A hire firm lends lifting gear to glazing gangs and glass works. It needs an electric vacuum lifter that hangs from whatever crane the site has, picks flat panes from a stack, stands them upright, turns them and offers them to the frame. One operator walks beside the load. The firm repairs its fleet itself, so wearing parts should come from catalogues. The lifter works under cover, in damp air and cement dust.

The maker is a lifting-gear firm with its own fabrication, machining, assembly and electrical benches. Its suppliers cover castings, forgings, sheet work, plastics, rubber, coatings and drives.

| Need | Target or limit |
|---|---|
| Rated load | 900 kg, centred within 50 mm |
| Smallest pane | 2.0 x 1.5 m |
| Tilt | powered, level to upright (90 degrees) in 35 s at most |
| Turning in the pane's plane | endless; locks at each quarter turn and at a 35 degree slant |
| Grip (EN 13155) | twice the rated load at the alarm vacuum, at any tilt |
| Single failure | pane stays up if any one pad, hose or valve fails |
| Power cut | pane held for 5 minutes, with an alarm |
| Upright pane | hangs within 10 degrees of plumb |
| Own mass | 190 kg at most |
| Supply | 400 V three-phase, 16 A five-pin socket; 860 W rated |
| Crane side | 16 mm lifting ring |
| Volume | 40 a year |
| Works cost | 8,000 euros at most |

**Design reasoning**

**What the pane asks for**

The pane weighs 900 x 9.81 = 8.83 kN. Upright, it hangs on friction alone, and that sizes the pads. It also hangs in front of the tilt axis, which sizes the drive. Centred 50 mm off, it twists the turning lock with 8.83 x 0.05 = 0.44 kNm. With the lifter's own 170 kg, the crane sees 10.5 kN.

**Choices of layout**

| Question | Chosen | Rejected, and why |
|---|---|---|
| Pads | eight, in two circuits of four | six: with one circuit lost, three pads could not hold upright glass safely |
| Tilt | motor-driven screw on a lever | gearmotor at the hinge: 1.7 kNm at 0.43 rpm, a costly reduction of about 3,300:1 |
| Turning | by hand, with an index plunger | second gearmotor: breaks the 860 W limit and costs more |
| Vacuum reserve | the two mast posts, sealed | separate tanks: more mass and cost |
| Hanging point | two eyes | one eye: cannot hang both level and upright glass straight |

**Grip with half the pads gone**

The alarm is set at 60 kPa. A 390 mm pad seals at a radius of 192 mm, so it pulls 0.116 m2 x 60 kPa = 6.9 kN. With a friction of 0.5, four pads hold 13.9 kN of upright glass, a factor of 1.6; all eight give 3.1. About 27 degrees off upright the weight also pulls at the pads, which divides both factors by 1.12; with the pane 50 mm off centre, the worst pad carries about 15 % more. That leaves about 1.2 and 2.4. Three pads, half of a six-pad star, would fall below 1. On building sites EN 13155 wants 2 from each circuit alone or a positive hold, so straps on the star must catch the pane; how they go on at the stack, with nobody reaching under the glass, and come off at the frame is to be worked out.

Pad centres lie at 710 mm to the sides, 485 mm above and below, and 370 mm on diagonals at 33 degrees. The spread is 1810 x 1360 mm. The upper and lower diagonal pads pass with 13 mm between them, so pads much above 400 mm would not fit there. Each pad floats 8 mm on a spring to follow the glass.

The arms are 50 x 50 x 4 tube. A side pad may carry 2.5 kN on one circuit with the pane off centre: 2500 x 520 / 10,460 = 124 MPa at the disc's edge with level or upright glass, and up to 1.4 times that in between: 174 MPa, half of what S355 yields at.

**Endless turning with two air circuits**

The star turns on a spindle in two opposed taper roller bearings, 45 x 75 x 20. Upright glass bends the spindle with about 1.3 kNm. On a 45 mm seat with a 25 mm bore that is 160 MPa, so the spindle is 42CrMo4, ground. A rotary union on its nose feeds two ring grooves. A tube inside the spindle keeps the circuits apart on the way to the manifold.

The plunger enters the index disc at a radius of 170 mm and carries 0.44 / 0.17 = 2.6 kN, or 8 MPa of shear in its 20 mm nose. Six holes give the quarter turns and the slant with either end up. Half a turn of the ball lever lifts the plunger and parks it.

**Tilting 1.7 kNm with 0.55 kW**

Upright glass asks for 8.83 kN x 0.17 m = 1.50 kNm; its thickness, the star and the pads bring that to an estimated 1.69 kNm. The screw pulls 165 mm from the hinge, so it needs 10.2 kN; I size for 11 kN.

- Drive: 3.75 Nm x 10 x 0.85 = 32 Nm at the nut. A Tr20 x 4 thread takes about 1.77 Nm per kN, so the screw gives 18 kN, or 2.97 kNm. A 0.37 kW motor would leave under 20 % in hand.
- Speed: 140 rpm x 4 mm = 9.3 mm/s, so the 271 mm stroke takes 29 s.
- Holding: the lead angle of 4 degrees locks itself, and the motor has a brake.
- Nut: 11 kN on 45 mm of bronze thread is 8.6 MPa.
- Screw eye: a bush that filled the 50 mm between the levers would be a special. The cheeks already keep the screw midway, so a catalogue bronze bush, 20 x 26 x 30, is enough: 11 kN makes 18 MPa on it, and solid bronze takes about 25 in slow swing. The trunnions' two bushes bear as much but are sintered, which catalogues rate at about 10 when moving: solid ones with grease nipples must replace them, in cheeks bored for 26 mm.

The size 50 worm gearbox is a catalogue unit with a 25 mm hollow shaft. A Tr24 nut would have almost no wall inside it; Tr20 leaves 2.2 mm. That is too thin for a keyseat, so each nut's key is cut from the solid. A second nut follows unloaded, 3 mm behind, and takes over if the first thread fails. New, it stands 3.5 mm out of the hollow shaft; any loss there shows wear.

**A mast that is also a tank**

Each post is 50 x 60 x 4 tube and holds about 1.4 litres. No bolt may pierce it, so equipment goes on welded seats and studs. The screw's pull bends each post with 4.5 kN x 215 mm = 0.97 kNm, or 71 MPa.

With the shackle in the front eye, level glass and the empty lifter hang nearly straight, but upright glass leans about 14 degrees. The rear eye is 93 mm nearer the glass. From it the common centre of gravity lies about 83 mm forward and 750 mm down: about 6 degrees. The side arms sweep a radius of 728 mm, so this eye sits above them at 782 mm. The shackle is fitted here, and moves to the front eye only for panes that stay level.

**Making forty a year**

Forty sets do not pay for casting or stamping tools. Plates are laser cut, tubes sawn, and bores that must align are finished after welding. Only the gasket, at 320 a year, gets a mould.

| Pieces | Material | Process and what it asks |
|---|---|---|
| Posts, arms | S355 tube | sawn, drilled, welded; plain square ends |
| Forks, lugs, levers, disc | S355 plate | laser cut; reamed after welding |
| Hub | S355 | turned; both bearing seats bored in one pass |
| Pins, stems, plunger | C45 | turned, plated |
| Drive and safety nuts | phosphor bronze | turned, keys milled |
| Pad plates, manifold, union | aluminium 6061 | turned; ports drilled |
| Trunnion block, top plate | aluminium 6061 | milled |
| Gaskets | EPDM | compression moulded; lugs must strip |
| Foam seals | self-adhesive foam sheet, 2, 3 and 4 mm | cut by knife; the hire firm can do the same |
| Cabinet, door | DC01 sheet | laser cut, folded, coated |
| Alarm box | ASA | printed; no tool |

Motor, gearbox, screw, bearings, pump, valves, switchgear and pendant are bought, which suits the hire firm's workshop.

**Hoses and cables**

The union lets the star turn without winding hoses. Pad hoses are 6 x 12 mm, the two mains 9 x 15 mm. A 40 mm duct joins the two sides of the mast. The motor's cable hangs in a loop that pays out as the actuator swings. The solenoid valves keep suction without power, and a battery feeds the alarm alone.

**Building and servicing**

Weldments are finished and plated first. Both bearing cups go into the hub on the bench, because on the star its rear face stands only 2 mm from the index disc. Head and star are pinned to the mast as one. The actuator then runs itself down the screw and is pinned between its cheeks. Pads, side plates, hoses and wiring follow. Three grease nipples serve the hub, the lever pin and the drive nut. Plugs drain the posts.

**Check against the brief**

Not yet in the model below, and due before its release: the straps, the crank gear, the solid trunnion bushes, the screw's bellows and the catalogue springs.

| Target | Verdict |
|---|---|
| 900 kg, 50 mm off centre | main parts calculated above; to be proof tested |
| Pane 2.0 x 1.5 m | met: 1.81 x 1.36 m, or 1.91 x 1.46 m with the pane 50 mm off centre |
| 90 degrees in 35 s | met: 29 s |
| Endless turning, locks | met; an off-centre pane turns safely only with the crank gear |
| Twice the load at the alarm level | about 2.4 at the worst tilt, off centre; friction to be tested |
| One failure | about 1.2 at the worst tilt, off centre, too little without straps; to be tested |
| 5 minutes without power | to be tested; depends on leakage. Alarm met: its 1.2 Ah battery lasts 12 h at 0.1 A |
| Within 10 degrees of plumb | missed in the front eye, about 14; about 6 in the rear eye, to be tested |
| 190 kg | 170 kg estimated, without straps and crank gear; to be weighed |
| 400 V, 860 W | met as the sum of rated outputs: 550 + 250 + 60 W |
| 16 mm ring | met: the shackle's bow is 52 mm wide inside |
| 40 a year | met: one gasket mould, otherwise general processes |
| 8,000 euros | not costed, which must be done before release; served by hand turning, posts as reserves and plain weldments |
| Damp and dust | to be tested: most steel is plated and the hub is sealed, but the screw is exposed |
| Wearing parts from catalogues | missed for the gaskets, the two nuts and the springs; met for bearings, shaft seals, O-rings and bushes; foam seals are cut from catalogue sheet. Catalogue sizes for the springs, and seats to suit, are to be worked out; may the maker stock the gaskets and nuts? |

Weak spots, all still open:
- Changing eyes means setting the pane down first, so a pane picked up flat in the front eye leans when it is stood upright. Panes to be stood up must hang from the rear eye throughout: level glass then leans about 5 degrees (80 mm in 920), so it tips and swings as it leaves the stack. That and the empty lifter's landing are to be tested. A tilt that ran on to about 95 degrees would level the glass; the longer stroke for it is to be worked out.
- An off-centre pane is heavy to turn: 440 N at 1 m. With the plunger up it can swing into the operator, so a hand-cranked, self-locking worm gear must turn the star; its place, ratio and cost are to be worked out.
- The plunger has 1 mm of play in its hole, so the pane can rock about 0.3 degrees. A tapered nose would take that up; does the hire firm need it?
- The bare screw needs cleaning and grease, and its nuts will wear. It must get a bellows, but with the glass upright the eye stops 3 mm from the nut, so room has to be found.

design.py (build123d, millimetres) builds the pieces and their assembly, and ends with product, the parts list, where each made piece names the folder of its shop programs. Its other words: bodies: what moves as one, the first standing still; joins: how the copies of a body hold; joints: a tree, each at 0 in the pose drawn; stops: copies that meet at the end of a range; loops: pins that close a linkage; couples: gears, screws, belts and cables; followers: pushed along until they touch; springs: their two ends; cables: drawn only; order: each copy with the way it comes from, and how far; show: about six seconds of the product at work; stands: false if it is held, hung or bolted down; mounted: what a wall, door or bench holds; carries: the load of its use; yearly: how many are made in a year; spec: the ratings, loads, sizes and flows of such a product; drives: what moves each axis; tools: tool points with their payload; unit: two parts of one bought reducer or screw. Part 1 of 4:

FILE: design.py
"""Crane-hung vacuum glass lifter: eight pads, screw tilt of 90 degrees, endless indexed rotation."""

import math

from build123d import *


# Places are (x, depth, z): depth runs from the glass toward the operator, z up from the hub.
RIGHT, LEFT, UP, DOWN, FRONT, BACK = (1, 0, 0), (-1, 0, 0), (0, 0, 1), (0, 0, -1), (0, -1, 0), (0, 1, 0)
SIDES = (-1, 1)

# ---- Threads and stock
G14 = 13.16  # G1/4 pipe thread, ISO 228
PITCH = {3: 0.5, 4: 0.7, 5: 0.8, 6: 1, 8: 1.25, 10: 1.5, 15: 1, 16: 1.5, G14: 1.337}
CORE = {3: 2.5, 4: 3.3, 5: 4.2, 6: 5, 8: 6.8, 10: 8.5, 15: 14, 16: 14.5, G14: 11.8}
CLEAR = {3: 3.4, 4: 4.5, 5: 5.5, 6: 6.6, 8: 9, 10: 11}
POINT = 0.3  # length of a 118 degree drill's point, in diameters
tube_wall, tube_corner = 4, 6
pad_hose, main_hose, sense_tube = (6, 12), (9, 15), (3, 5)  # bore and outside: braided PVC hose, PU tube
barb_l, clamp_end, tail_hex, elbow_axis, elbow_neck, coupling_half = 20, 11, 6, 12.5, 7, 14  # of the hose fittings


def polar(r, angle):
    return r * math.cos(math.radians(angle)), r * math.sin(math.radians(angle))


def both_sides(half):
    """A symmetric outline from its right half."""
    return half + [(-x, *rest) for x, *rest in half[::-1]]


def drilled(at, along, d, depth):
    return {"at": at, "along": along, "d": d, "depth": depth}


def reamed(at, along, d, depth):
    return {**drilled(at, along, d - 0.5, depth), "ream": d}


def tapped(at, along, size, length, spare=3):
    """A tapped hole, drilled some pitches deeper than its thread."""
    return {**drilled(at, along, CORE[size], round(length + spare * PITCH[size], 1)), "tap": size, "tap_depth": length, "pitch": PITCH[size]}


def radial(r, angle, z):
    """Mouth and direction of a hole that runs toward the axis."""
    return (*polar(r, angle), z), (*polar(-1, angle), 0)


# ---- Pads
pad_d, plate_d, plate_t, plate_back = 390, 355, 12, 24
plate_face = plate_back - plate_t
port_r = 100
stem_d, collar_d, collar_t, collar_flats = 20, 40, 4, 36
spigot_d, spigot_l, pad_screw_head, pad_seal_d, pad_seal_t = 16, 3, 22.6, 22.4, 1.9  # for a screw ISO 10642 M10 and an O-ring 16 x 2.5
rim_groove, rim_groove_t = (6, 9), 3  # holds the gasket's lugs
pad_float = 8
side_r, upright_r, diagonal_r, diagonal_angle = 710, 485, 370, 33
hub_height = upright_r + pad_d / 2
# radius, angle, place of the hose elbow, way of its barb
pads = [(side_r, 0, 242, 215), (side_r, 180, 65, 55), (upright_r, 90, 337, 265), (upright_r, 270, 157, 135),
        (diagonal_r, diagonal_angle, 150, 215), (diagonal_r, 180 - diagonal_angle, 31, 310),
        (diagonal_r, 180 + diagonal_angle, 81, 65), (diagonal_r, -diagonal_angle, 211, 190)]
plate_rim = [(plate_d / 2 - 1, 0), (plate_d / 2, 1), (plate_d / 2, plate_t - 1), (plate_d / 2 - 1, plate_t)]
plate_bore = [(pad_seal_d / 2, plate_t), (pad_seal_d / 2, plate_t - pad_seal_t), (spigot_d / 2, plate_t - pad_seal_t), (spigot_d / 2, plate_t - spigot_l - 0.5),
              (CLEAR[10] / 2, plate_t - spigot_l - 0.5), (CLEAR[10] / 2, (pad_screw_head - CLEAR[10]) / 2), (pad_screw_head / 2, 0)]
plate_holes = [tapped((port_r, 0, plate_t), DOWN, G14, plate_t + 3)]
gasket_seat = plate_d / 2 - 1.5  # stretched onto the rim
bead_from, bead_to, bead_tip = plate_face + rim_groove[0] + 0.2, plate_face + rim_groove[1] - 0.2, gasket_seat - rim_groove_t
bead_count, bead_arc = 8, 12  # lugs that snap into the rim's groove
gasket_bead = [(gasket_seat + 1, bead_from), (bead_tip, bead_from), (bead_tip, bead_to - 1), (bead_tip + 1.5, bead_to), (gasket_seat + 1, bead_to)]
gasket_top = [(148, plate_face), (gasket_seat, plate_face), (gasket_seat, plate_back), (183, plate_back, 3), (185.5, 13, 6), (pad_d / 2, 1), (pad_d / 2, 0)]
gasket_sole = [(192, 0), (180, 8, 2), (176, 2, 1), (170, 2, 1), (168, 9, 1), (163, 9, 1), (161, 3, 1), (155, 3, 1), (153, 9, 1), (148, 9)]  # lip and two safety rings
notch_count, notch_span, notch_section = 12, (150, 180), both_sides([(2.5, 0), (1, 6)])  # across both rings, so that the vacuum reaches the lip

# ---- Star
arm_size, arm_back, arm_root = 50, 56, 88
arm_front = arm_back + arm_size
arm_overhang, diagonal_end, spare_inset = 18, 530, 140
disc_d, disc_t = 380, 10
index_r, index_d = 170, 21
index_angles = (0, 90, 125, 180, 270, 305)
index_holes = [reamed((*polar(index_r, a), disc_t), DOWN, index_d, disc_t + 3) for a in index_angles]
backing_d, backing_t = 260, 6


def through_arm(r, d, depth=arm_size + 2):
    return drilled((r, 0, arm_size / 2), DOWN, d, depth)


index_hole = through_arm(index_r, index_d, tube_wall + 2)
side_arm_holes = [through_arm(side_r, stem_d + 0.5), through_arm(side_r - spare_inset, 16.5), through_arm(445, 4, tube_wall + 2), index_hole]
upright_arm_holes = [through_arm(upright_r, stem_d + 0.5), through_arm(upright_r - spare_inset, 16.5), index_hole]
diagonal_arm_holes = [through_arm(diagonal_r, stem_d + 0.5), through_arm(325, 14), through_arm(diagonal_end - 25, 14)]

stem_stop, stem_tip, spigot_r = arm_back - pad_float, plate_back - spigot_l, spigot_d / 2 - 0.04
stem_foot = [(0, stem_tip), (spigot_r - 0.5, stem_tip), (spigot_r, stem_tip + 0.5), (spigot_r, plate_back), (collar_d / 2, plate_back), (collar_d / 2, plate_back + collar_t),
             (12.5, plate_back + collar_t), (12.5, stem_stop), (stem_d / 2, stem_stop)]
stem_washer_t, linch_d, linch_ring, linch_wire = 2, 6, 22, 2.5
linch_middle = linch_ring - linch_wire / 2 - stem_d / 2 - 0.1
linch_angles = (300, 210, 60, 230)
linch_depth = arm_front + stem_washer_t + linch_d / 2
pinned_stem_top, bolted_stem_top = 122, arm_front
pinned_stem_profile = stem_foot + [(stem_d / 2, pinned_stem_top - 2), (stem_d / 2 - 2, pinned_stem_top), (0, pinned_stem_top)]
bolted_stem_profile = stem_foot + [(stem_d / 2, bolted_stem_top - 1), (stem_d / 2 - 1, bolted_stem_top), (0, bolted_stem_top)]
stem_foot_hole = tapped((0, 0, stem_tip), UP, 10, 19, spare=2)  # blind, so that no air passes
pinned_stem_holes = [drilled(*radial(stem_d / 2, 0, linch_depth + 0.1), linch_d + 0.2, stem_d + 2), stem_foot_hole]
bolted_stem_holes = [tapped((0, 0, bolted_stem_top), DOWN, 10, 21), stem_foot_hole]
pad_spring = {"wire": 3, "outer": 33, "active_coils": 3, "free_length": 35, "fitted_length": arm_back - plate_back - collar_t}

# ---- Spindle, bearings and rotary union
boss_d, boss_bore, boss_spigot, seal_land = 90, 48, 70, 56
boss_back = arm_back - backing_t
bearing_bore, bearing_d, bearing_w = 45, 75, 20  # taper roller bearing 32009, ISO 355
rear_bearing, front_bearing, bearing_grip = 127, 195, 0.02
nose_d, nose_root, nose_tip = 40, 208, 276
flange_back, flange_screw_r = 42, 36
flange_screw_angles = (0, 90, 180, 270)
ring_depths = {"blue": 226, "grey": 250}
oring_depths, oring_groove_d, oring_groove_w, air_groove_d, air_groove_w = (214, 238, 262), 44.1, 3.15, 49, 8
air_d = 7
core_d, core_seat, core_from, core_to = 14, 12, 31, 244
core_seals, core_groove_d, core_groove_w = (33.5, 239), 9.6, 2  # for O-rings 9.5 x 1.5
core_end_r, core_shoulders = core_seat / 2 - 0.05, (38, 231)
core_profile = [(air_d / 2, core_from), (core_end_r - 0.4, core_from), (core_end_r, core_from + 0.4), (core_end_r, core_shoulders[0]), (core_d / 2, core_shoulders[0]),
                (core_d / 2, core_shoulders[1]), (core_end_r, core_shoulders[1]), (core_end_r, core_to - 1.5), (core_end_r - 1, core_to), (air_d / 2, core_to)]
spindle_bore, spindle_bore_to, cap_thread = 25, 228, 16
gallery_d, gallery_t, gallery_hole_r, pilot_l = 48, 5.5, 19, 1.5  # the spindle's pilot centres the manifold by its gallery
spindle_back, pilot_r = flange_back - pilot_l, gallery_d / 2 - 0.03
boss_play = 0.12  # leaves room for the welds' pull
boss_profile = [(boss_bore / 2 + 1, boss_back), (boss_d / 2, boss_back), (boss_d / 2, arm_front), (boss_spigot / 2, arm_front),
                (boss_spigot / 2, arm_front + disc_t), (seal_land / 2, arm_front + disc_t), (seal_land / 2, rear_bearing - 1),
                (seal_land / 2 - 0.6, rear_bearing), (boss_bore / 2, rear_bearing), (boss_bore / 2, boss_back + 1)]
boss_holes = [tapped((*polar(flange_screw_r, a), boss_back), UP, 6, 14) for a in flange_screw_angles]
# Ground: diameter, from, to. A sleeve on its inner ring presses the rear cone home; the front one slides, and the nut sets it.
rear_seat = (bearing_bore + bearing_grip, rear_bearing - 1, rear_bearing + bearing_w + 1)
front_seat, nose_land = (bearing_bore - 0.02, rear_seat[2], front_bearing - 4), (nose_d - 0.08, nose_root, nose_tip - 2)
spindle_thread_from = front_bearing - 2  # M45 x 1.5


def spindle_profile(stock=0):
    """Stock is left for grinding."""
    rear, front, land = (d / 2 + stock for d, _, _ in (rear_seat, front_seat, nose_land))
    shank = (boss_bore - boss_play) / 2
    return [(0, spindle_back), (pilot_r - 0.3, spindle_back), (pilot_r, spindle_back + 0.3), (pilot_r, flange_back), (boss_d / 2, flange_back), (boss_d / 2, boss_back),
            (shank, boss_back), (shank, rear_seat[1] - 0.5), (shank - 0.5, rear_seat[1]), (rear, rear_seat[1]), (rear, rear_seat[2] - 0.5), (front, front_seat[1]),
            (front, front_seat[2] - 1), (bearing_bore / 2, front_seat[2]), (bearing_bore / 2, nose_root - 1), (bearing_bore / 2 - 1, nose_root),
            (land, nose_root), (land, nose_land[2] - 2 * stock), (nose_d / 2 - 1, nose_tip), (0, nose_tip)]


spindle_bores = [drilled((0, 0, spindle_back), UP, spindle_bore, spindle_bore_to - spindle_back), tapped((0, 0, nose_tip), DOWN, cap_thread, 22, spare=4),
                 reamed((0, 0, nose_tip), DOWN, core_seat, nose_tip - spindle_bore_to)]
spindle_holes = [*(drilled(*radial(nose_d / 2, 0, z), air_d, nose_d + 2) for z in ring_depths.values()),
                 *(drilled((*polar(flange_screw_r, a), flange_back), UP, CLEAR[6], 12) for a in flange_screw_angles)]
union_d, union_back, union_play = 89.6, 198, 0.3
hub_seal_size = (88, 78, 3)  # foam, squeezed by a third between hub and union
union_port_angles = {"blue": 318, "grey": 222}
stay_angle, stay_screw_depth = 45, 214
union_grooves = sorted([(z, oring_groove_d, oring_groove_w) for z in oring_depths] + [(z, air_groove_d, air_groove_w) for z in ring_depths.values()])
union_outside = [(union_d / 2, union_back), (union_d / 2, nose_tip - 3), (union_d / 2 - 2.7, nose_tip - union_play)]
union_inside = [(nose_d / 2, nose_tip - union_play), (nose_d / 2, nose_root + 1), (nose_d / 2 + 0.7, nose_root + union_play), (35, nose_root + union_play), (35, union_back)]
union_holes = [*(tapped(*radial(union_d / 2, union_port_angles[c], z), G14, 11, spare=2.5) for c, z in ring_depths.items()),
               *(drilled(*radial(union_d / 2, union_port_angles[c], z), air_d, 24) for c, z in ring_depths.items()),
               tapped(*radial(union_d / 2, stay_angle, stay_screw_depth), 6, 10)]
cap_d, cap_t, cap_key, cap_socket, cap_stud = 72, 10, 8, 6, 19
cap_root = cap_thread / 2 - 1.2
cap_profile = [(0, -cap_stud), (cap_root, -cap_stud), (cap_thread / 2, 1.2 - cap_stud), (cap_thread / 2, -3.15), (cap_root, -3.15), (cap_root, 0), (cap_d / 2, 0), (cap_d / 2, cap_t - 4), (cap_d / 2 - 4, cap_t), (0, cap_t)]
cap_pilot = drilled((0, 0, cap_t), DOWN, cap_key, 7)
manifold_back, manifold_ports, core_well = 16, 27, 23
# Angle of each pad's port, and its circuit. Opposite pads share a circuit, so that either circuit alone carries the pane about its centre.
ports = [(337.5, "grey"), (157.5, "grey"), (67.5, "blue"), (247.5, "blue"), (22.5, "blue"), (112.5, "grey"), (202.5, "blue"), (292.5, "grey")]
face_seal_r, face_groove_w, face_groove_t = 28, 3.6, 2
gallery_floor, well_d = flange_back - gallery_t, core_seat - 2
manifold_profile = [(0, manifold_back), (boss_d / 2 - 1, manifold_back), (boss_d / 2, manifold_back + 1), (boss_d / 2, flange_back), (gallery_d / 2, flange_back), (gallery_d / 2, gallery_floor),
                    (core_seat / 2 + 0.5, gallery_floor), (core_seat / 2, gallery_floor - 1), (core_seat / 2, core_from), (well_d / 2, core_from), (well_d / 2, core_well), (0, core_well)]
manifold_screw_seat = manifold_back + 6.5
manifold_side_holes = [*(tapped(*radial(boss_d / 2, a, manifold_ports), G14, 10, spare=2) for a, _ in ports),
                       *(drilled(*radial(boss_d / 2, a, manifold_ports), air_d, boss_d / 2 - (3 if c == "grey" else gallery_hole_r - 4)) for a, c in ports)]
manifold_top_holes = [*(drilled((*polar(gallery_hole_r, a), gallery_floor), DOWN, 6, gallery_floor - manifold_ports) for a, c in ports if c == "blue"),
                      *(drilled((*polar(flange_screw_r, a), flange_back), DOWN, CLEAR[6], 22) for a in flange_screw_angles)]

# ---- Head
hinge_depth = 170
head_back, head_t, head_half = 120, 12, 144
head_face = head_back + head_t - hinge_depth
hub_d, hub_back, hub_front = 90, 118, 196
pin_d, pin_play, pin_float, bush_d, bush_l = 20, 0.05, 0.8, 25, 15
lever_x, lever_t = 30, 10
lever_pin = (-12, 193)  # from the tilt axis
lever_nose = lever_pin[0] - head_face
lever_root = math.sqrt((hub_d / 2) ** 2 - (lever_x - lever_t / 2) ** 2)
lug_offset = 16.5
socket_z, socket_l = -117, 62
lock_d, lock_top, lock_lift, lock_angle, lock_reach = 35, 206, 12, 175, 100
lock_cam, lock_slope = 182, 22  # housing and cap meet in a slanted face: half a turn of the lever lifts the plunger and parks it on the flat crests
lock_bore, lock_tail, lock_seat, lock_lever_d, lock_lever_depth = 24, 16, 170, 10, 196
head_outline = both_sides([(26, -196, 26), (26, -152, 6), (55, -142, 10), (58, -80, 25), (95, -55, 25), (head_half, -52, 15), (head_half, 50, 8), (75, 50, 10), (45, 75, 10), (45, 160, 10)])
cam_screws, cam_t = [(head_face - head_t / 2, y) for y in (-14, 14)], 5
clip_tab, clip_post, clip_drop = (134, -42), 110, 30
head_holes = [*(tapped((s * head_half, y, head_t / 2), (-s, 0, 0), 5, 13) for s in SIDES for _, y in cam_screws), tapped((*clip_tab, head_t), DOWN, 6, head_t + 2)]
hub_outside = [(hub_d / 2 - 1, hub_back), (hub_d / 2, hub_back + 1), (hub_d / 2, hub_front - 1), (hub_d / 2 - 1, hub_front)]
cup_seat = bearing_d - bearing_grip
hub_clip_d, hub_clip_t, hub_groove_w = 78, 2.5, 2.65  # circlip DIN 472 75 x 2.5 behind each cup, so that both seats are one bore
hub_grooves = [(rear_bearing + bearing_w + hub_clip_t - hub_groove_w, rear_bearing + bearing_w + hub_clip_t),
               (front_bearing - bearing_w - hub_clip_t, front_bearing - bearing_w - hub_clip_t + hub_groove_w)]
hub_holes = [tapped(*radial(hub_d / 2, 90, (rear_bearing + front_bearing) / 2), 6, 10)]  # for a grease nipple


def hub_profile(stock=0):
    """Stock is left in the bore until the head is welded."""
    mouth, r, lead = cup_seat / 2 + 1, cup_seat / 2 - stock, 1 + stock
    return hub_outside + [(mouth, hub_front), (r, hub_front - lead), (r, hub_back + lead), (mouth, hub_back)]


lug_outline = [(head_face, -38), (24, -18, 24), (24, 18, 24), (head_face, 38)]
lug_holes = [reamed((0, 0, bush_l), DOWN, bush_d, bush_l + 3)]
lever_outline = [(head_face, lever_root), (lever_pin[0] + lever_nose, lever_root), (lever_pin[0] + lever_nose, lever_pin[1] + lever_nose, lever_nose), (head_face, lever_pin[1] + lever_nose, lever_nose)]
pin_screw, pin_screw_l = 5, 12  # keeps a pin from turning in its steel eye
lever_holes = [reamed((*lever_pin, lever_t), DOWN, pin_d, lever_t + 3), tapped((lever_pin[0], lever_pin[1] + lever_nose, lever_t / 2), (0, -1, 0), pin_screw, lever_nose - 8)]
rib_outline = [(head_face, -lever_root), (head_face, -149), (20, -149, 8), (20, -lever_root)]
stay_from, stay_l, stay_w, stay_t, stay_slot = 186, 40, 18, 4, (14, 11)  # a screw's head rides in the slot, so that the union floats on its spindle
roller_r, roller_z, switch_offset = 5, 18, 20  # the switches stand behind and before the tilt axis, where the cams rise 0.56 a degree
switch_trip, switch_travel = 2, 6  # the plunger's ways until the contact opens and until it bottoms
switch_press = switch_trip + 0.8  # at 0 and 90 degrees
cam_slope, cam_slot = 30, (7.5, CLEAR[5])


def cam_flank(along):
    """A point of the upright cam's flank, that far down from where the roller touches."""
    (u, z), (du, dz) = polar(roller_r, 90 - cam_slope), polar(along, -cam_slope)
    return du - u - switch_offset, dz - z + roller_z + switch_press


cam_tip, cam_heel, cam_back = cam_flank(-11), cam_flank(8), head_face - head_t - 1
cam_foot = [(cam_back, cam_tip[1], 2), (cam_back, -cam_tip[1], 2)]
upright_cam_outline = cam_foot + [(head_face + 2, -cam_tip[1], 3), (*cam_heel, 2), (*cam_tip, 2)]
level_cam_outline = cam_foot + [(*cam_tip[::-1], 2), (*cam_heel[::-1], 2), (head_face + 2, cam_tip[1], 3)]
lock_crests, lock_stop = (lock_cam + lock_lift / 2, lock_cam - lock_lift / 2), lock_lift + 1
lock_face = Plane((0, 0, lock_cam), z_dir=(polar(1, lock_slope)[1], 0, polar(1, lock_slope)[0]))
lock_housing_holes = [reamed((0, 0, head_back), UP, lock_bore, 36), reamed((0, 0, lock_seat), UP, lock_tail, lock_crests[0] - lock_seat + 2)]
lock_room_r, lock_way_r = (hole["d"] / 2 for hole in lock_housing_holes)
lock_housing_profile = [(lock_room_r, head_back), (lock_d / 2, head_back), (lock_d / 2, lock_crests[0]), (lock_way_r, lock_crests[0]), (lock_way_r, lock_seat), (lock_room_r, lock_seat)]
lock_cap_profile = [(lock_tail / 2, lock_crests[1]), (lock_d / 2, lock_crests[1]), (lock_d / 2, lock_top - 1.5), (lock_d / 2 - 1.5, lock_top), (lock_tail / 2, lock_top)]
lock_cap_holes = [tapped(*radial(lock_d / 2, 0, lock_lever_depth), lock_lever_d, 14)]
plunger_tip, plunger_back, plunger_nose, plunger_tail_r = arm_front + 1, 138, index_d - 1, lock_tail / 2 - 0.08
plunger_profile = [(0, plunger_tip), (plunger_nose / 2 - 1.5, plunger_tip), (plunger_nose / 2, plunger_tip + 1.5), (plunger_nose / 2, head_back - 2), (lock_bore / 2 - 0.08, head_back - 1),
                   (lock_bore / 2 - 0.08, plunger_back), (9.2, plunger_back), (9.2, lock_seat - lock_stop), (plunger_tail_r, lock_seat - lock_stop),
                   (plunger_tail_r, lock_top - 1), (plunger_tail_r - 1, lock_top), (0, lock_top)]
dog_d, dog_l = 6, 6  # the lever's end enters the plunger, and its shoulder clamps it in the cap
plunger_holes = [drilled(*radial(plunger_tail_r, 0, lock_lever_depth), dog_d, dog_l + 1)]
lock_spring = {"wire": 1.8, "outer": 22.5, "active_coils": 6, "free_length": 45, "fitted_length": lock_seat - plunger_back}
ball_d, ball_thread, lever_ends, lever_thread_l = 25, 8, (plunger_tail_r, lock_reach + 1), 17
ball_neck, dog_tip, dog_r = lever_ends[1] - lever_thread_l - 3, lever_ends[0] - dog_l, dog_d / 2 - 0.05
lock_lever_profile = [(0, dog_tip), (dog_r - 0.5, dog_tip), (dog_r, dog_tip + 0.5), (dog_r, lever_ends[0]), (lock_lever_d / 2 - 1, lever_ends[0]), (lock_lever_d / 2, lever_ends[0] + 1),
                      (lock_lever_d / 2, ball_neck - 1), (ball_thread / 2, ball_neck), (ball_thread / 2, lever_ends[1] - 1), (ball_thread / 2 - 1, lever_ends[1]), (0, lever_ends[1])]
bush_chamfer, bush_tight, bush_bore = 0.6, 0.07, pin_d + 0.1  # pressing closes the bore by 0.06
clip_groove_d, clip_groove_w = 19, 1.3  # circlip DIN 471 20 x 1.2


def bush_profile(length, outside=bush_d):
    r, bore, c = (outside + bush_tight) / 2, bush_bore / 2, bush_chamfer
    return [(bore + c, 0), (r - c, 0), (r, c), (r, length - c), (r - c, length), (bore + c, length), (bore, length - c), (bore, c)]


def pin_profile(length, groove_from, groove_w, groove_d):
    """A headed pin, its shank from z = 0 to length."""
    r = (pin_d - pin_play) / 2
    return [(0, -4), (13, -4), (14, -3), (14, 0), (r, 0), (r, groove_from), (groove_d / 2, groove_from), (groove_d / 2, groove_from + groove_w),
            (r, groove_from + groove_w), (r, length - 1), (r - 1, length), (0, length)]


# ---- Mast
post_x, post_w, post_deep = 100, 50, 60
post_foot, post_top, cap_plate_t = 50, 672, 8
post_drain = -17  # a plug at each end: the post is rinsed and waxed inside after plating, and drained in service
post_cap_holes = [tapped((0, post_drain, cap_plate_t), DOWN, G14, cap_plate_t + 3)]
post_front = hinge_depth + post_deep / 2
post_inner, post_outer = post_x - post_w / 2, post_x + post_w / 2
reserve_ports = (182, 400, 460)  # pump, valve, vacuum switch; the sealed posts are the two vacuum reserves
post_holes = [drilled((0, -post_deep / 2, z), BACK, 12, tube_wall + 2) for z in reserve_ports]
port_boss_d, port_boss_l = 25, 14
port_boss_profile = [(0, 0), (port_boss_d / 2, 0), (port_boss_d / 2, port_boss_l - 1), (port_boss_d / 2 - 1, port_boss_l), (0, port_boss_l)]
port_boss_holes = [tapped((0, 0, port_boss_l), DOWN, G14, port_boss_l + 3)]
cross_size, cross_z = 60, 640
cross_holes = [drilled((50, 0, -cross_size / 2), UP, 8, tube_wall + 2)]  # drain
eye_t, eye_d, eye_r, eye_depth, eye_z = 20, 21, 29, 193, 715  # for a 3.25 t shackle's 19 bolt; this eye is only for panes that stay level
rear_eye = (100, 782)  # the eye for every pane to be stood up, from the stack on; as near to the pane as the turning star allows
eye_back = 140  # the side pads' stems pass behind the lug and under its rear eye
eye_holes = [drilled((*eye, eye_t), DOWN, eye_d, eye_t + 3) for eye in ((eye_depth, eye_z), rear_eye)]
shackle_leg, shackle_neck, shackle_bow = 23, 20, 34
shackle_turn = math.degrees(math.acos((shackle_leg + shackle_neck) / (shackle_neck + shackle_bow)))
shackle_crown = 12 + polar(shackle_neck + shackle_bow, shackle_turn)[1] + shackle_bow
cross_top = cross_z + cross_size / 2
lifting_lug_outline = [(eye_back, cross_top), (post_front, cross_top), (post_front, 615), (eye_depth + eye_r, 615, 8), (eye_depth + eye_r, 762, 25), (177, 762, 30), (142, rear_eye[1] + eye_r, 20),
                       (rear_eye[0] - eye_r, rear_eye[1] + eye_r, eye_r - 1), (rear_eye[0] - eye_r, rear_eye[1] - eye_r, eye_r - 1), (eye_back, rear_eye[1] - eye_r, 17)]
fork_t, fork_r, fork_top = 12, 25, 150
fork_outer = post_outer + fork_t
fork_outline = [(-fork_r, fork_top, 4), (-fork_r, -fork_r, fork_r), (fork_r, -fork_r, fork_r), (fork_r, fork_top, 4)]
fork_holes = [reamed((0, 0, fork_t), DOWN, pin_d, fork_t + 3)]
switch_w, switch_z, switch_screws, switch_ear = 20, 70, (-10, 10), 37
outer_fork_outline = [*fork_outline[:3], (fork_r, switch_z - 12, 3), (switch_ear, switch_z - 12, 4), (switch_ear, switch_z + 12, 4), (fork_r, switch_z + 12, 3), fork_outline[3]]
outer_fork_holes = fork_holes + [tapped((x + switch_offset, switch_z, fork_t), DOWN, 4, 7) for x in switch_screws]
inner_fork_holes = fork_holes + [tapped((0, -fork_r, fork_t / 2), (0, 1, 0), pin_screw, fork_r - 8)]
hinge_grip = post_w + 2 * fork_t
hinge_pin_profile = pin_profile(hinge_grip + 6, hinge_grip + pin_float, clip_groove_w, clip_groove_d)
lever_grip = 2 * lever_x + lever_t
lever_pin_profile = pin_profile(lever_grip + 6, lever_grip + pin_float, clip_groove_w, clip_groove_d)
lever_pin_holes = [tapped((0, 0, lever_pin_profile[0][1]), UP, 6, 8, spare=30), drilled(*radial(pin_d / 2, 0, lever_grip / 2 - 3), 3, pin_d / 2)]  # grease way to the bush
duct_size, duct_wall, duct_half, duct_z = 40, 2, 86, 141
duct_depth = post_front + duct_size / 2
duct_holes = [drilled((s * 66, -duct_size / 2, -9), BACK, 5, duct_wall + 1) for s in SIDES]
seat_size, seat_t, seat_zs, seat_screws = (44, 70), 10, (240, 560), (-15, 15)
seat_holes = [tapped((0, y, seat_t), DOWN, 8, seat_t + 3) for y in seat_screws]  # tapped before welding: the post behind stays whole
ear_x, ear_t = 79, 6
handle_bolts = [(222, 565), (258, 520)]
ear_outline = [(post_front, 498), (278, 498, 14), (278, 535, 14), (238, 588, 14), (post_front, 588)]
bar_depth, bar_z, bar_d, bar_wall, bar_half, grip_l = 620, 362, 22, 2, 258, 112  # 46 of room for gloved fingers before the gauge
bar_nose = 17
handle_bracket_outline = [(206, 584, 10), (256, 584, 30), (bar_depth + bar_nose, bar_z + 10, bar_nose), (bar_depth + bar_nose, bar_z - 26, bar_nose), (206, 518, 12)]

# ---- Tilt actuator: z runs up the screw from the trunnions
screw_slope, screw_reach = 35, 142
trunnion_depth = hinge_depth + lever_pin[0] + polar(screw_reach, screw_slope)[0]
trunnion_z = lever_pin[1] + polar(screw_reach, screw_slope)[1]
tilt_range, payload = 90, 900
stroke = math.hypot(trunnion_depth - hinge_depth + lever_pin[1], trunnion_z - lever_pin[0]) - screw_reach
foot_t, foot_w, foot_h, foot_z, foot_bridge = 8, 54, 180, 290, (25, 60)  # a bridge joins both feet, so that the cheeks are reamed in line
foot_in, foot_out = post_x - foot_w / 2, post_x + foot_w / 2
foot_outline = both_sides([(foot_in, foot_bridge[0], 6), (foot_in, -foot_h / 2, 8), (foot_out, -foot_h / 2, 8), (foot_out, foot_h / 2, 8), (foot_in, foot_h / 2, 8), (foot_in, foot_bridge[1], 6)])
foot_studs = [(s * post_x + x, z) for s in SIDES for x in (-15, 15) for z in (-75, 75)]
stud_collar, stud_collar_h = 10, 3.5  # the weld collar of a stud ISO 13918 M8; the feet's holes clear it
cheek_base = post_front + foot_t - trunnion_depth
cheek_outline = [(cheek_base, foot_z - trunnion_z - 55), (26, -20, 24), (26, 18, 24), (cheek_base, foot_z - trunnion_z + 55)]
block_half, block_t, block_w = 92, 50, 65
block_top = block_t / 2
block_outline = [(-block_half, -block_w, 8), (60, -block_w, 8), (block_half, -25, 8), (block_half, 25, 8), (60, block_w, 8), (-block_half, block_w, 8)]
tie_bolts = [(x, y) for x in (-82, 46) for y in (-55, 55)]
gearbox_w, worm_x, gearbox_spigot, spigot_t, gearbox_ratio = 85, -50, 70, 3, 10  # size 50 worm gearbox
gearbox_top, worm_z, input_face = block_top + gearbox_w, block_top + gearbox_w / 2, 80
gearbox_screws = [polar(42.5, a) for a in (45, 135, 225, 315)]
hollow_bore, hollow_d, hollow_l, keyway_w, keyway_deep = 25, 40, 92, 8, 3.3  # standard hollow shaft of size 50: bore H8, keyway DIN 6885-1
hollow_foot, hollow_top = worm_z - hollow_l / 2, worm_z + hollow_l / 2
thrust_bore, thrust_d, thrust_t, collar_h = 35, 52, 12, 8  # thrust ball bearing 51107, ISO 104
thrust_floor = -15
collar_foot = thrust_floor + thrust_t
thrust_roof = collar_foot + collar_h + thrust_t
grease_z, grease_d, nut_collar_d = collar_foot + collar_h / 2, 3, thrust_d - 0.4  # a nipple on the block feeds a groove in the collar, and through it the thread
retainer_t, retainer_bore, nut_way = block_top - spigot_t - thrust_roof, hollow_d + 1, 38
retainer_profile = [(retainer_bore / 2, 0), (gearbox_spigot / 2 - 0.6, 0), (gearbox_spigot / 2 - 0.1, 0.5), (gearbox_spigot / 2 - 0.1, retainer_t), (retainer_bore / 2, retainer_t)]
trunnion_in, set_screw_x = 34, 70
trunnion_out = post_x + bush_l / 2 + 0.5
trunnion_pin_profile = pin_profile(trunnion_out - block_half + trunnion_in - 2, trunnion_out - set_screw_x - 3.15, 6.3, 17)
block_side_holes = [*(reamed((s * block_half, 0, 0), (-s, 0, 0), pin_d, trunnion_in) for s in SIDES), *(tapped((s * set_screw_x, 0, -block_top), UP, 6, 19, spare=2) for s in SIDES),
                    tapped((0, block_w, grease_z), (0, -1, 0), 6, 8, spare=32)]
block_top_holes = [*(tapped((x, y, block_top), DOWN, 8, 26) for x, y in tie_bolts), *(drilled((x, y, block_top), DOWN, CLEAR[8], block_t + 1) for x, y in gearbox_screws)]
top_t, top_boss_d, top_boss_l, top_bore = 12, 55.8, 20, 36  # the bore clears the safety nut and the screw stop
top_recess, top_recess_t = gearbox_spigot + 0.4, hollow_top - gearbox_top + 1
top_outline = [(-96, -block_w, 4), (64, -block_w, 4), (64, block_w, 4), (-96, block_w, 4)]
tail_d, tail_wall, tail_l, tail_cap_t, tail_screw_z = 60, 2, 303, 3, 10
top_holes = [tapped(*radial(top_boss_d / 2, 270, top_t + tail_screw_z), 5, 12)]
tail_holes = [drilled(*radial(tail_d / 2, 270, tail_screw_z), CLEAR[5], tail_wall + 2)]
spacer_d, spacer_wall = 14, 2.5
screw_d, screw_lead, screw_core, nut_root = 20, 4, 16, 20.5  # Tr20 x 4, ISO 2904: the root of a nut's thread clears the screw's crest
nut_foot, nut_thread_to, nut_top, nut_clear = -35, 10, 74, nut_root
# Both nuts reach into the hollow shaft. Their walls are too thin for a keyseat, so each has its key cut from the solid, with a ramp that leads it in
key_r, key_ramp = hollow_bore / 2 + keyway_deep - 0.3, 3
nut_key_w, nut_key_l, safety_key_w, safety_key_l = keyway_w - 0.06, 32, keyway_w - 0.6, 24
nut_r, neck_r, neck_pilot, neck_chamfer = thrust_bore / 2, hollow_bore / 2 - 0.04, 3, 0.4
nut_band = (nut_top - neck_pilot - nut_key_l - 2 * key_ramp, nut_top - neck_pilot)
nut_neck = [(nut_r - 1, thrust_roof), (neck_r + 1, thrust_roof), (neck_r, thrust_roof + 1), (neck_r, nut_band[0]), (key_r, nut_band[0] + key_ramp),
            (key_r, nut_band[1] - key_ramp), (neck_r, nut_band[1]), (neck_r, nut_top - 1), (neck_r - neck_chamfer, nut_top)]
nut_outside = [(nut_r - 1, nut_foot), (nut_r, nut_foot + 1), (nut_r, collar_foot), (nut_collar_d / 2, collar_foot), (nut_collar_d / 2, collar_foot + collar_h), (nut_r, collar_foot + collar_h),
               (nut_r, thrust_roof - 1), *nut_neck]
nut_inside = [(nut_clear / 2, nut_top), (nut_clear / 2, nut_thread_to), (screw_d / 2, nut_thread_to), (screw_d / 2, nut_foot)]
grease_groove_d = nut_collar_d - 3
nut_holes = [drilled(*radial(nut_collar_d / 2, 0, grease_z), grease_d, (nut_collar_d - screw_core) / 2 + 1)]
# The safety nut turns along unloaded, sliding in the hollow shaft, and lands on the drive nut if that thread fails. The nuts are a pair: their keys are marked out
# in line with both on the screw at this gap. The wear shows in how far it stands out of the hollow shaft
safety_gap, safety_l, safety_r = 3, 40, hollow_bore / 2 - 0.1
safety_foot = nut_top + safety_gap
safety_top = safety_foot + safety_l
safety_band = (safety_top - safety_key_l - key_ramp, safety_top)
safety_nut_profile = [(screw_d / 2, safety_foot), (safety_r - neck_chamfer, safety_foot), (safety_r, safety_foot + 1), (safety_r, safety_band[0]), (key_r, safety_band[0] + key_ramp),
                      (key_r, safety_top - 1), (key_r - 1, safety_top), (screw_d / 2, safety_top)]
overrun = (3, 5)  # past 0 and 90 degrees, until the eye's neck or the screw stop meets a nut
clevis_t, clevis_r, clevis_l, clevis_thread, clevis_stud = 30, 24, screw_reach + nut_foot - overrun[0], 15, 28  # M15 x 1 lies inside the screw's root
clevis_pin_d, clevis_pin_y = 5, clevis_l - 16  # the stud is drilled through this hole of the eye, after it has been tightened on the bench
clevis_outline = [(-clevis_r, -clevis_r, clevis_r), (clevis_r, -clevis_r, clevis_r), (clevis_r, 20, 20), (17, 40, 20), (17, clevis_l, 2), (-17, clevis_l, 2), (-17, 40, 20), (-clevis_r, 20, 20)]
clevis_holes = [drilled((17, clevis_pin_y, clevis_t / 2), LEFT, clevis_pin_d, 36), tapped((0, clevis_l, clevis_t / 2), (0, -1, 0), clevis_thread, clevis_stud + 5)]
clevis_bush_d, clevis_bush_l = 26, clevis_t  # a catalogue size; the cheeks keep the screw midway between the levers
screw_shoulder, screw_tail = clevis_l - screw_reach, round(safety_top + stroke + overrun[1])
stop_d, stop_t = 32, 10
motor_flange_d, motor_bolt_r, motor_l, motor_box = 160, 65, 223, (98, 23, 123, 108)  # IEC 71 B5; terminal box: width, from, to, height
motor_bolt_angles = (45, 135, 225, 315)
motor_lid_screws = [(x, y) for x in (-40, 40) for y in (-43, 43)]

# ---- Side plates and what they carry
side_t = 6
side_in = post_outer + seat_t
side_out = side_in + side_t
side_screws = [(hinge_depth, z + y) for z in seat_zs for y in seat_screws]
pump_x, pump_z, pump_front, pump_l, mount_l = -198, 535, 372, 172, 15
pump_feet = [(d, pump_z + z) for d in (235, 335) for z in (-50, 50)]
valve_depths, valve_z, valve_w, valve_screws = {"grey": 325, "blue": 270}, 340, 40, (-10, 10)
hose_way, hose_way_d = (226, 412), 50
alarm_x, alarm_z, alarm_back = -206, 171, 345
alarm_bracket_bolts = [(305, alarm_z + z) for z in (-18, 18)]
pump_plate_outline = [(145, 205, 10), (265, 205, 20), (285, 135, 10), (355, 135, 10), (355, 604, 6), (145, 604, 10)]
cabinet_front, cabinet_w, cabinet_h, cabinet_z = 550, 300, 400, 408
cabinet_mid = cabinet_front - cabinet_w / 2
cabinet_t, cabinet_deep, rim_w, seam, door_deep = 1.5, 132.5, 18, 2.7, 20.3
door_seal_w, door_seal_t = 16, 4  # squeezed by a third between the two rims
rim_x = side_out + cabinet_deep
door_x = rim_x + cabinet_t + seam + door_deep
latch_grip = door_x - rim_x
cabinet_screws = [(u, v) for u in (-112, 112) for v in (-172, 172)]
cabinet_plate_outline = [(145, 205, 10), (545, 205, 6), (545, 608, 6), (145, 608, 10)]
cabinet_plate_screws = [tapped((cabinet_mid + u, cabinet_z + v, side_t), DOWN, 5, side_t + 2) for u, v in cabinet_screws]
cabinet_window = (380, 420, 220, 260)
gauge_x, gauge_zs, gauge_hole, gauge_screw_r, gauge_screw_angles = 208, {"grey": 485, "blue": 386}, 64, 37.5, (90, 210, 330)
button_z, button_hole = 312, 22.5  # 22 mm panel hole, IEC 60947-5-1
control_stem = [(0, 3), (8.4, 3), (8.4, 5), (7.95, 5), (7.95, 11)]  # its bead lies in a groove of the bezel
door_control_depth, stop_z, isolator_z, latch_depth = 495, 388, 474, 288
door_hinge_zs, door_hinge_l, door_knuckle, door_pin_d = (297, 518), 50, 26, 4
gland_hole = 16.4
door_ties, wall_tie, tie_height = [(500, 550), (521, 550), (521, 330)], (252, 335), 10
top_glands = {"pendant": (170, 320), "mains": (205, 370)}
low_glands = {"motor": (175, 400), "pump": (175, 350), "valves": (175, 300), "switches": (215, 300), "alarm": (215, 350), "gauges": (215, 400), "reserves": (175, 450)}
panel_gap, panel_t, panel_size = 10, 2, (250, 362)
panel_x = side_out + cabinet_t + panel_gap
rail_zs, rail_l, rail_screws, rail_h = (525, 415, 305), 236, (-105, 105), 7.5  # TH35-7.5 rail, IEC 60715
panel_holes = [(u, z - cabinet_z) for z in rail_zs for u in rail_screws]
# name: rail, depth of each copy, width, height, projection
modules = {"Circuit breaker": (0, [468], 54, 85, 68), "Phase monitor": (0, [427], 22, 85, 68), "Power supply": (0, [386], 53, 90, 58), "Backup module": (0, [321], 72, 90, 60),
           "Contactor": (1, [384, 430, 476, 338], 45, 58, 57), "Motor protector": (2, [422, 469], 45, 85, 72), "Relay": (1, [290, 307], 16, 78, 66), "Terminal strip": (2, [340], 110, 50, 45)}
pendant_x, pendant_depth, pendant_z, pendant_lean = 98, 562, 143, 33
pendant_w, pendant_l, pendant_deep, pendant_sleeve = 66, 243, 50, 84
pendant_buttons = [44 + 28 * k for k in range(6)]
holster_t, holster_w, holster_h, holster_deep, holster_window = 2, 74, 90, 54, (50, 35, 58)
bracket_t, holster_leg, holster_screws = 3, 50, [(y, 34) for y in (30, 70)]
holster_plate_holes = [tapped((pendant_depth + polar(y - holster_t, 90 - pendant_lean)[0] - polar(holster_deep - holster_t + w, pendant_lean)[0],
                               pendant_z + polar(y - holster_t, 90 - pendant_lean)[1] + polar(holster_deep - holster_t + w, pendant_lean)[1], side_t), DOWN, 5, side_t + 2) for y, w in holster_screws]
alarm_w, alarm_h, alarm_deep, alarm_lid, alarm_wall, alarm_corner = 88, 82, 43, 12, 2.5, 9
alarm_mounts, alarm_lid_screws = (-24, 24), [(x, y) for x in (-36.5, 36.5) for y in (-33.5, 33.5)]
alarm_room_x, alarm_room_y = alarm_w / 2 - alarm_wall, alarm_h / 2 - alarm_wall
alarm_room = both_sides([(31, -alarm_room_y, 2), (31, -28, 5), (alarm_room_x, -28, 2), (alarm_room_x, 28, 2), (31, 28, 5), (31, alarm_room_y, 2)])
alarm_bracket_size = (68, 58, 108)  # foot, height, reach
alarm_gland, alarm_nipples = (-8, 23), (-4, 18)
alarm_seal_t, alarm_seal_gap, alarm_stop_d = 2, 1.4, 6  # the lid lands on four collars, with the foam squeezed by 30 %
sound_port_d, alarm_port_z = 10, 20  # in the underside, behind a membrane
board_size, board_t, board_height, board_holes = (76, 54), 1.6, 36, [(x, y) for x in (-33, 33) for y in (-23, 23)]
lamp_xs, lamp_y, lamp_size, alarm_button_y = (-21, 0, 21), 20, (11, 13), -3
display_y, display_size = -16, (56, 12)
bar_xs = [9 * (k - 2.5) for k in range(6)]  # three lamps for each circuit's vacuum
board_corner, board_plug, sensor_y = 2, (20, -9), 12
plug_depth, plug_x, plug_l, plug_lean, plug_rise = 470, 163, 116, 8, 17


# ---- Sketches and features that many pieces share
def plan(corners, plane=Plane.XY):
    """A sketch through corners (x, y) or (x, y, radius)."""
    points, stations = [Vector(c[0], c[1]) for c in corners], []
    for k, (point, corner) in enumerate(zip(points, corners)):
        if len(corner) == 2:
            stations.append((point, None, point))
            continue
        a, b = (points[k - 1] - point).normalized(), (points[(k + 1) % len(points)] - point).normalized()
        half = math.acos(a.dot(b)) / 2
        leg = corner[2] / math.tan(half)
        stations.append((point + a * leg, point + (a + b).normalized() * corner[2] * (1 / math.sin(half) - 1), point + b * leg))
    with BuildSketch(plane) as sketch:
        if all(middle is None for _, middle, _ in stations):
            make_face(Wire.make_polygon(points).edges())
        else:
            with BuildLine():
                for (start, middle, end), following in zip(stations, stations[1:] + stations[:1]):
                    if middle is not None:
                        ThreePointArc(start, middle, end)
                    if (following[0] - end).length > 1e-6:
                        Line(end, following[0])
            make_face()
    return sketch.sketch


def spin(profile, axis=Axis.Z, mode=Mode.ADD):
    """Revolves a profile of (radius, height) about an axis."""
    frame = Plane(axis.position, z_dir=axis.direction)
    revolve(plan(profile, Plane(frame.origin, frame.x_dir, -frame.y_dir)), axis, mode=mode)


def rod(d, start, end, mode=Mode.ADD):
    """A round bar, or a round hole, between two points."""
    way = Vector(end) - Vector(start)
    with Locations(Plane(start, z_dir=way)):
        Cylinder(d / 2, way.length, align=(Align.CENTER, Align.CENTER, Align.MIN), mode=mode)


def slab(x, y, z, corner=0, mode=Mode.ADD):
    """A block over three ranges, its upright edges rounded."""
    corners = [(x[0], y[0]), (x[1], y[0]), (x[1], y[1]), (x[0], y[1])]
    extrude(plan([(*c, corner) if corner else c for c in corners], Plane.XY.offset(z[0])), z[1] - z[0], mode=mode)


def about(size, middle=0):
    return middle - size / 2, middle + size / 2


def hexagon(across, z0, z1, mode=Mode.ADD):
    extrude(plan([polar(across / math.sqrt(3), 60 * k) for k in range(6)], Plane.XY.offset(z0)), z1 - z0, mode=mode)


def drill(holes):
    """Cuts drilled, reamed and tapped holes, each with its drill's point."""
    for hole in holes:
        r, depth = hole["d"] / 2, hole["depth"]
        wide = hole.get("tap", hole.get("ream", hole["d"])) / 2
        reach = hole.get("tap_depth", depth)
        mouth = [(wide, -0.5), (wide, reach)] + [(r, reach)] * (reach < depth) if wide > r else [(r, -0.5)]
        spin([(0, -0.5), *mouth, (r, depth), (0, depth + POINT * hole["d"])], Axis(hole["at"], hole["along"]), Mode.SUBTRACT)


def pierce(d, places, z0, z1):
    for x, y in places:
        rod(d, (x, y, z0), (x, y, z1), Mode.SUBTRACT)


def groove(root, rim, span):
    """A groove round the z axis, between two diameters."""
    spin([(root / 2, span[0]), (rim / 2, span[0]), (rim / 2, span[1]), (root / 2, span[1])], mode=Mode.SUBTRACT)


def tray(w, h, t, flanges):
    """Folds sheet: a base w x h outside, with flanges {angle of the side: height} bent up at a radius of t."""
    edge = lambda a, span: span / 2 - 2 * t * (a % 360 in flanges)
    slab((-edge(180, w), edge(0, w)), (-edge(270, h), edge(90, h)), (0, t))
    for angle, height in flanges.items():
        out, span = (w / 2, h) if angle % 180 == 0 else (h / 2, w)
        way = Vector(*polar(1, angle))
        along = way.cross(Vector(UP))
        near = [(angle + turn) % 360 in flanges for turn in (90, -90)]
        root = [span / 2 - 3 * t * n for n in near]
        wall = [span / 2 - (t + 0.2) * n for n in near]
        bend = [(out - 2 * t, 0), (out, 0, 2 * t), (out, 2 * t), (out - t, 2 * t), (out - t, t, t), (out - 2 * t, t)]
        extrude(plan(bend, Plane(-along * root[0], way, along)), sum(root))
        extrude(plan([(out - t, 2 * t), (out, 2 * t), (out, height), (out - t, height)], Plane(-along * wall[0], way, along)), sum(wall))
        if near[0]:
            corner = way * (out - 2 * t) - along * (span / 2 - 2 * t)
            slab(about(2 * t, corner.X), about(2 * t, corner.Y), (0, t), mode=Mode.SUBTRACT)


def turned(profile, holes=()):
    with BuildPart() as piece:
        spin(profile)
        drill(holes)
    return piece.part


def flat(outline, t, cut=(), holes=(), slots=()):
    """A plate with cut round holes (d, places), drilled ones, and slots (size, angle, places)."""
    with BuildPart() as piece:
        extrude(plan(outline), t)
        for size, angle, places in slots:
            with BuildSketch():
                with Locations(*places):
                    SlotOverall(*size, rotation=angle)
            extrude(amount=t, mode=Mode.SUBTRACT)
        for d, places in cut:
            pierce(d, places, 0, t)
        drill(holes)
    return piece.part


def oblong(w, h, corner):
    return [(-w / 2, -h / 2, corner), (w / 2, -h / 2, corner), (w / 2, h / 2, corner), (-w / 2, h / 2, corner)]

def box_tube(plane, w, h, start, end, holes=(), wall=tube_wall, corner=tube_corner):
    with BuildPart() as piece:
        with BuildSketch(plane.offset(start)):
            RectangleRounded(w, h, corner)
            RectangleRounded(w - 2 * wall, h - 2 * wall, corner - wall, mode=Mode.SUBTRACT)
        extrude(amount=end - start)
        drill(holes)
    return piece.part


def ring(outside, bore, length, holes=()):
    with BuildPart() as piece:
        with BuildSketch():
            Circle(outside / 2)
            if bore:
                Circle(bore / 2, mode=Mode.SUBTRACT)
        extrude(amount=length)
        drill(holes)
    return piece.part


def coil(spring):
    return ring(spring["outer"], spring["outer"] - 2 * spring["wire"], spring["fitted_length"])


# ---- Pads
def make_pad_plate():
    with BuildPart() as plate:
        spin(plate_rim + plate_bore)
        spin([(plate_d / 2 - inset, z) for inset, z in zip((0, rim_groove_t, rim_groove_t, 0), sorted(rim_groove * 2))], mode=Mode.SUBTRACT)
        drill(plate_holes)
    return plate.part


def add_beads(mode=Mode.ADD):
    for k in range(bead_count):
        revolve(plan(gasket_bead, Plane.XZ.rotated((0, 0, 360 * k / bead_count))), Axis.Z, bead_arc, mode=mode)


def add_notches(mode=Mode.SUBTRACT):
    for a in range(0, 360, 360 // notch_count):
        way = Vector(*polar(1, a))
        extrude(plan(notch_section, Plane(way * notch_span[0], Vector(UP).cross(way), way)), notch_span[1] - notch_span[0], way, mode=mode)


def make_gasket():
    with BuildPart() as gasket:
        spin(gasket_top + gasket_sole)
        add_beads()
        add_notches()
    return gasket.part


def stem(profile, holes):
    with BuildPart() as piece:
        spin(profile)
        for s in SIDES:
            slab(about(collar_d), sorted((s * collar_flats / 2, s * collar_d)), (plate_back, plate_back + collar_t), mode=Mode.SUBTRACT)
        drill(holes)
    return piece.part


def make_pinned_stem():
    return stem(pinned_stem_profile, pinned_stem_holes)


def make_bolted_stem():
    return stem(bolted_stem_profile, bolted_stem_holes)


def make_pad_spring():
    return coil(pad_spring)


# ---- Star
def make_side_arm():
    return box_tube(Plane.YZ, arm_size, arm_size, arm_root, side_r + arm_overhang, side_arm_holes)


def make_upright_arm():
    return box_tube(Plane.YZ, arm_size, arm_size, arm_root, upright_r + arm_overhang, upright_arm_holes)


def make_diagonal_arm():
    return box_tube(Plane.YZ, arm_size, arm_size, arm_root, diagonal_end, diagonal_arm_holes)


def make_index_disc():
    return ring(disc_d, boss_spigot + 0.4, disc_t, index_holes)


def make_backing_ring():
    return ring(backing_d, boss_d + 0.4, backing_t)


def make_star_boss():
    return turned(boss_profile, boss_holes)


def make_spindle():
    return turned(spindle_profile(), spindle_bores + spindle_holes)


def make_core_tube():
    with BuildPart() as tube:
        spin(core_profile)
        for z in core_seals:
            groove(core_groove_d, core_d, about(core_groove_w, z))
    return tube.part


def make_manifold():
    with BuildPart() as manifold:
        spin(manifold_profile)
        with BuildSketch(Plane.XY.offset(flange_back)):
            Circle(face_seal_r + face_groove_w / 2)
            Circle(face_seal_r - face_groove_w / 2, mode=Mode.SUBTRACT)
        extrude(amount=-face_groove_t, mode=Mode.SUBTRACT)
        pierce(11, [polar(flange_screw_r, a) for a in flange_screw_angles], manifold_back, manifold_screw_seat)
        drill(manifold_top_holes + manifold_side_holes)
    return manifold.part


def make_union_body():
    with BuildPart() as union:
        spin(union_outside + union_inside)
        for z, d, w in union_grooves:
            pierce(d, [(0, 0)], *about(w, z))
        drill(union_holes)
    return union.part


def make_union_cap():
    with BuildPart() as cap:
        spin(cap_profile)
        drill([cap_pilot])
        hexagon(cap_key, cap_t - cap_socket, cap_t, Mode.SUBTRACT)
    return cap.part


# ---- Head
def make_head_plate():
    return flat(head_outline, head_t, [(hub_d + 0.4, [(0, 0)]), (lock_d + 0.4, [(0, -index_r)])], head_holes)


def make_hub():
    with BuildPart() as hub:
        spin(hub_profile())
        for span in hub_grooves:
            pierce(hub_clip_d, [(0, 0)], *span)
        drill(hub_holes)
    return hub.part


def make_hub_seal():
    return ring(*hub_seal_size)


def make_hinge_lug():
    return flat(lug_outline, bush_l, holes=lug_holes)


def make_tilt_lever():
    return flat(lever_outline, lever_t, holes=lever_holes)


def make_head_rib():
    return flat(rib_outline, lever_t)


def make_handle_socket():
    return box_tube(Plane.XY, arm_size, arm_size, 0, socket_l)


def make_union_stay():
    return flat([(0, -stay_w / 2), (stay_l, -stay_w / 2, 6), (stay_l, stay_w / 2, 6), (0, stay_w / 2)], stay_t, slots=[(stay_slot, 0, [(stay_screw_depth - stay_from, 0)])])


def make_upright_cam():
    return flat(upright_cam_outline, cam_t, slots=[(cam_slot, 90, cam_screws)])


def make_level_cam():
    return flat(level_cam_outline, cam_t, slots=[(cam_slot, 0, cam_screws)])


def make_lock_housing():
    with BuildPart() as housing:
        spin(lock_housing_profile)
        split(bisect_by=lock_face, keep=Keep.BOTTOM)
        drill(lock_housing_holes)
    return housing.part


def make_lock_cap():
    with BuildPart() as cap:
        spin(lock_cap_profile)
        split(bisect_by=lock_face, keep=Keep.TOP)
        drill(lock_cap_holes)
    return cap.part


def make_plunger():
    return turned(plunger_profile, plunger_holes)


def make_lock_spring():
    return coil(lock_spring)


def make_lock_lever():
    return turned(lock_lever_profile)


def make_pivot_bush():
    return turned(bush_profile(bush_l))


def make_clevis_bush():
    return turned(bush_profile(clevis_bush_l, clevis_bush_d))


def make_hinge_pin():
    return turned(hinge_pin_profile)


def make_lever_pin():
    return turned(lever_pin_profile, lever_pin_holes)


def make_trunnion_pin():
    return turned(trunnion_pin_profile)


# ---- Mast
def make_post():
    return box_tube(Plane.XY, post_w, post_deep, post_foot, post_top, post_holes)


def make_post_cap():
    return flat(oblong(post_w - 2, post_deep - 2, tube_corner - 1), cap_plate_t, holes=post_cap_holes)


def make_port_boss():
    return turned(port_boss_profile, port_boss_holes)


def make_crosspiece():
    return box_tube(Plane.YZ, cross_size, cross_size, -post_inner, post_inner, cross_holes)


def make_lifting_lug():
    return flat(lifting_lug_outline, eye_t, holes=eye_holes)


def make_inner_fork():
    return flat(fork_outline, fork_t, holes=inner_fork_holes)


def make_outer_fork():
    return flat(outer_fork_outline, fork_t, holes=outer_fork_holes)


def make_cable_duct():
    return box_tube(Plane.YZ, duct_size, duct_size, -duct_half, duct_half, duct_holes, duct_wall, 2 * duct_wall)


def make_plate_seat():
    return flat(oblong(*seat_size, 5), seat_t, holes=seat_holes)


def make_handle_ear():
    return flat(ear_outline, ear_t, [(CLEAR[8], handle_bolts)])


def make_handle_bracket():
    return flat(handle_bracket_outline, ear_t, [(CLEAR[8], handle_bolts), (bar_d + 0.4, [(bar_depth, bar_z)])])


def make_handlebar():
    return ring(bar_d, bar_d - 2 * bar_wall, 2 * bar_half)


# ---- Tilt actuator
def make_cheek_foot():
    return flat(foot_outline, foot_t, [(stud_collar + 1, foot_studs)])


def make_cheek():
    return flat(cheek_outline, bush_l, holes=lug_holes)


def make_trunnion_block():
    with BuildPart() as block:
        extrude(plan(block_outline, Plane.XY.offset(-block_top)), block_t)
        pierce(gearbox_spigot, [(0, 0)], thrust_roof, block_top)
        pierce(thrust_d, [(0, 0)], thrust_floor, thrust_roof)
        pierce(nut_way, [(0, 0)], -block_top, thrust_floor)
        drill(block_top_holes + block_side_holes)
    return block.part


def make_top_plate():
    with BuildPart() as plate:
        extrude(plan(top_outline), top_t)
        rod(top_boss_d, (0, 0, top_t), (0, 0, top_t + top_boss_l))
        pierce(top_bore, [(0, 0)], 0, top_t + top_boss_l)
        pierce(top_recess, [(0, 0)], 0, top_recess_t)
        pierce(CLEAR[8], tie_bolts, 0, top_t)
        drill(top_holes)
    return plate.part


def make_tie_spacer():
    return ring(spacer_d, spacer_d - 2 * spacer_wall, gearbox_w)


def make_bearing_retainer():
    return turned(retainer_profile)


def beside_key(r, width, z):
    """What is milled off a nut's turned band: all outside that radius but the key."""
    with BuildSketch(Plane.XY.offset(z)) as waste:
        Circle(key_r + 1)
        Circle(r, mode=Mode.SUBTRACT)
        with Locations((key_r, 0)):
            Rectangle(key_r, width, mode=Mode.SUBTRACT)
    return waste.sketch


def make_drive_nut():
    with BuildPart() as nut:
        spin(nut_outside + nut_inside)
        extrude(beside_key(neck_r, nut_key_w, nut_band[0]), nut_band[1] - nut_band[0], mode=Mode.SUBTRACT)
        groove(grease_groove_d, thrust_d, about(grease_d + 1, grease_z))
        drill(nut_holes)
    return nut.part


def make_safety_nut():
    with BuildPart() as nut:
        spin(safety_nut_profile)
        extrude(beside_key(safety_r, safety_key_w, safety_band[0]), safety_band[1] - safety_band[0], mode=Mode.SUBTRACT)
    return nut.part


def make_screw_eye():
    return flat(clevis_outline, clevis_t, [(clevis_bush_d, [(0, 0)])], clevis_holes)


def make_screw_stop():
    return ring(stop_d, CLEAR[10], stop_t)


def make_tail_tube():
    return ring(tail_d, tail_d - 2 * tail_wall, tail_l, tail_holes)


def make_tail_cap():
    return ring(tail_d, 0, tail_cap_t)


# ---- Side plates, cabinet, holster and alarm
def make_pump_plate():
    valve_holes = [(d + u, valve_z) for d in valve_depths.values() for u in valve_screws]
    return flat(pump_plate_outline, side_t, [(CLEAR[8], side_screws), (CLEAR[6], pump_feet + alarm_bracket_bolts), (CLEAR[5], valve_holes), (hose_way_d, [hose_way])])


def make_cabinet_plate():
    with BuildPart() as plate:
        extrude(plan(cabinet_plate_outline), side_t)
        d, z, w, h = cabinet_window
        slab(about(w, d), about(h, z), (0, side_t), 30, Mode.SUBTRACT)
        pierce(CLEAR[8], side_screws, 0, side_t)
        drill(holster_plate_holes + cabinet_plate_screws)
    return plate.part


def make_cabinet():
    """x runs away from the operator, z toward the door."""
    with BuildPart() as cabinet:
        tray(cabinet_w, cabinet_h, cabinet_t, dict.fromkeys((0, 90, 180, 270), cabinet_deep))
        pierce(CLEAR[5], cabinet_screws, 0, cabinet_t)
        front = [(gauge_hole, gauge_x, z) for z in gauge_zs.values()] + [(button_hole, gauge_x, button_z)]
        front += [(2.3, gauge_x + u, z + v) for z in gauge_zs.values() for u, v in (polar(gauge_screw_r, a) for a in gauge_screw_angles)]
        for d, x, z in front:
            rod(d, (-cabinet_w / 2, z - cabinet_z, x - side_out), (cabinet_t - cabinet_w / 2, z - cabinet_z, x - side_out), Mode.SUBTRACT)
        for side, glands in ((1, top_glands), (-1, low_glands)):
            for x, depth in glands.values():
                rod(gland_hole, (cabinet_mid - depth, side * cabinet_h / 2, x - side_out), (cabinet_mid - depth, side * (cabinet_h / 2 - cabinet_t), x - side_out), Mode.SUBTRACT)
    return cabinet.part


def cabinet_frame(width, t, corner):
    """A flat frame along the middle of the cabinet's rim."""
    with BuildPart() as frame:
        with BuildSketch():
            RectangleRounded(cabinet_w - rim_w + width, cabinet_h - rim_w + width, corner)
            RectangleRounded(cabinet_w - rim_w - width, cabinet_h - rim_w - width, 6, mode=Mode.SUBTRACT)
        extrude(amount=t)
    return frame.part


def make_cabinet_rim():
    return cabinet_frame(rim_w, cabinet_t, 2)


def make_door_seal():
    return cabinet_frame(door_seal_w, door_seal_t, 6)


def make_door():
    """x runs toward the operator, z into the cabinet."""
    with BuildPart() as door:
        tray(cabinet_w, cabinet_h, cabinet_t, dict.fromkeys((0, 90, 180, 270), door_deep - cabinet_t))
        pierce(button_hole, [(door_control_depth - cabinet_mid, z - cabinet_z) for z in (stop_z, isolator_z)] + [(latch_depth - cabinet_mid, 0)], 0, cabinet_t)
    return door.part
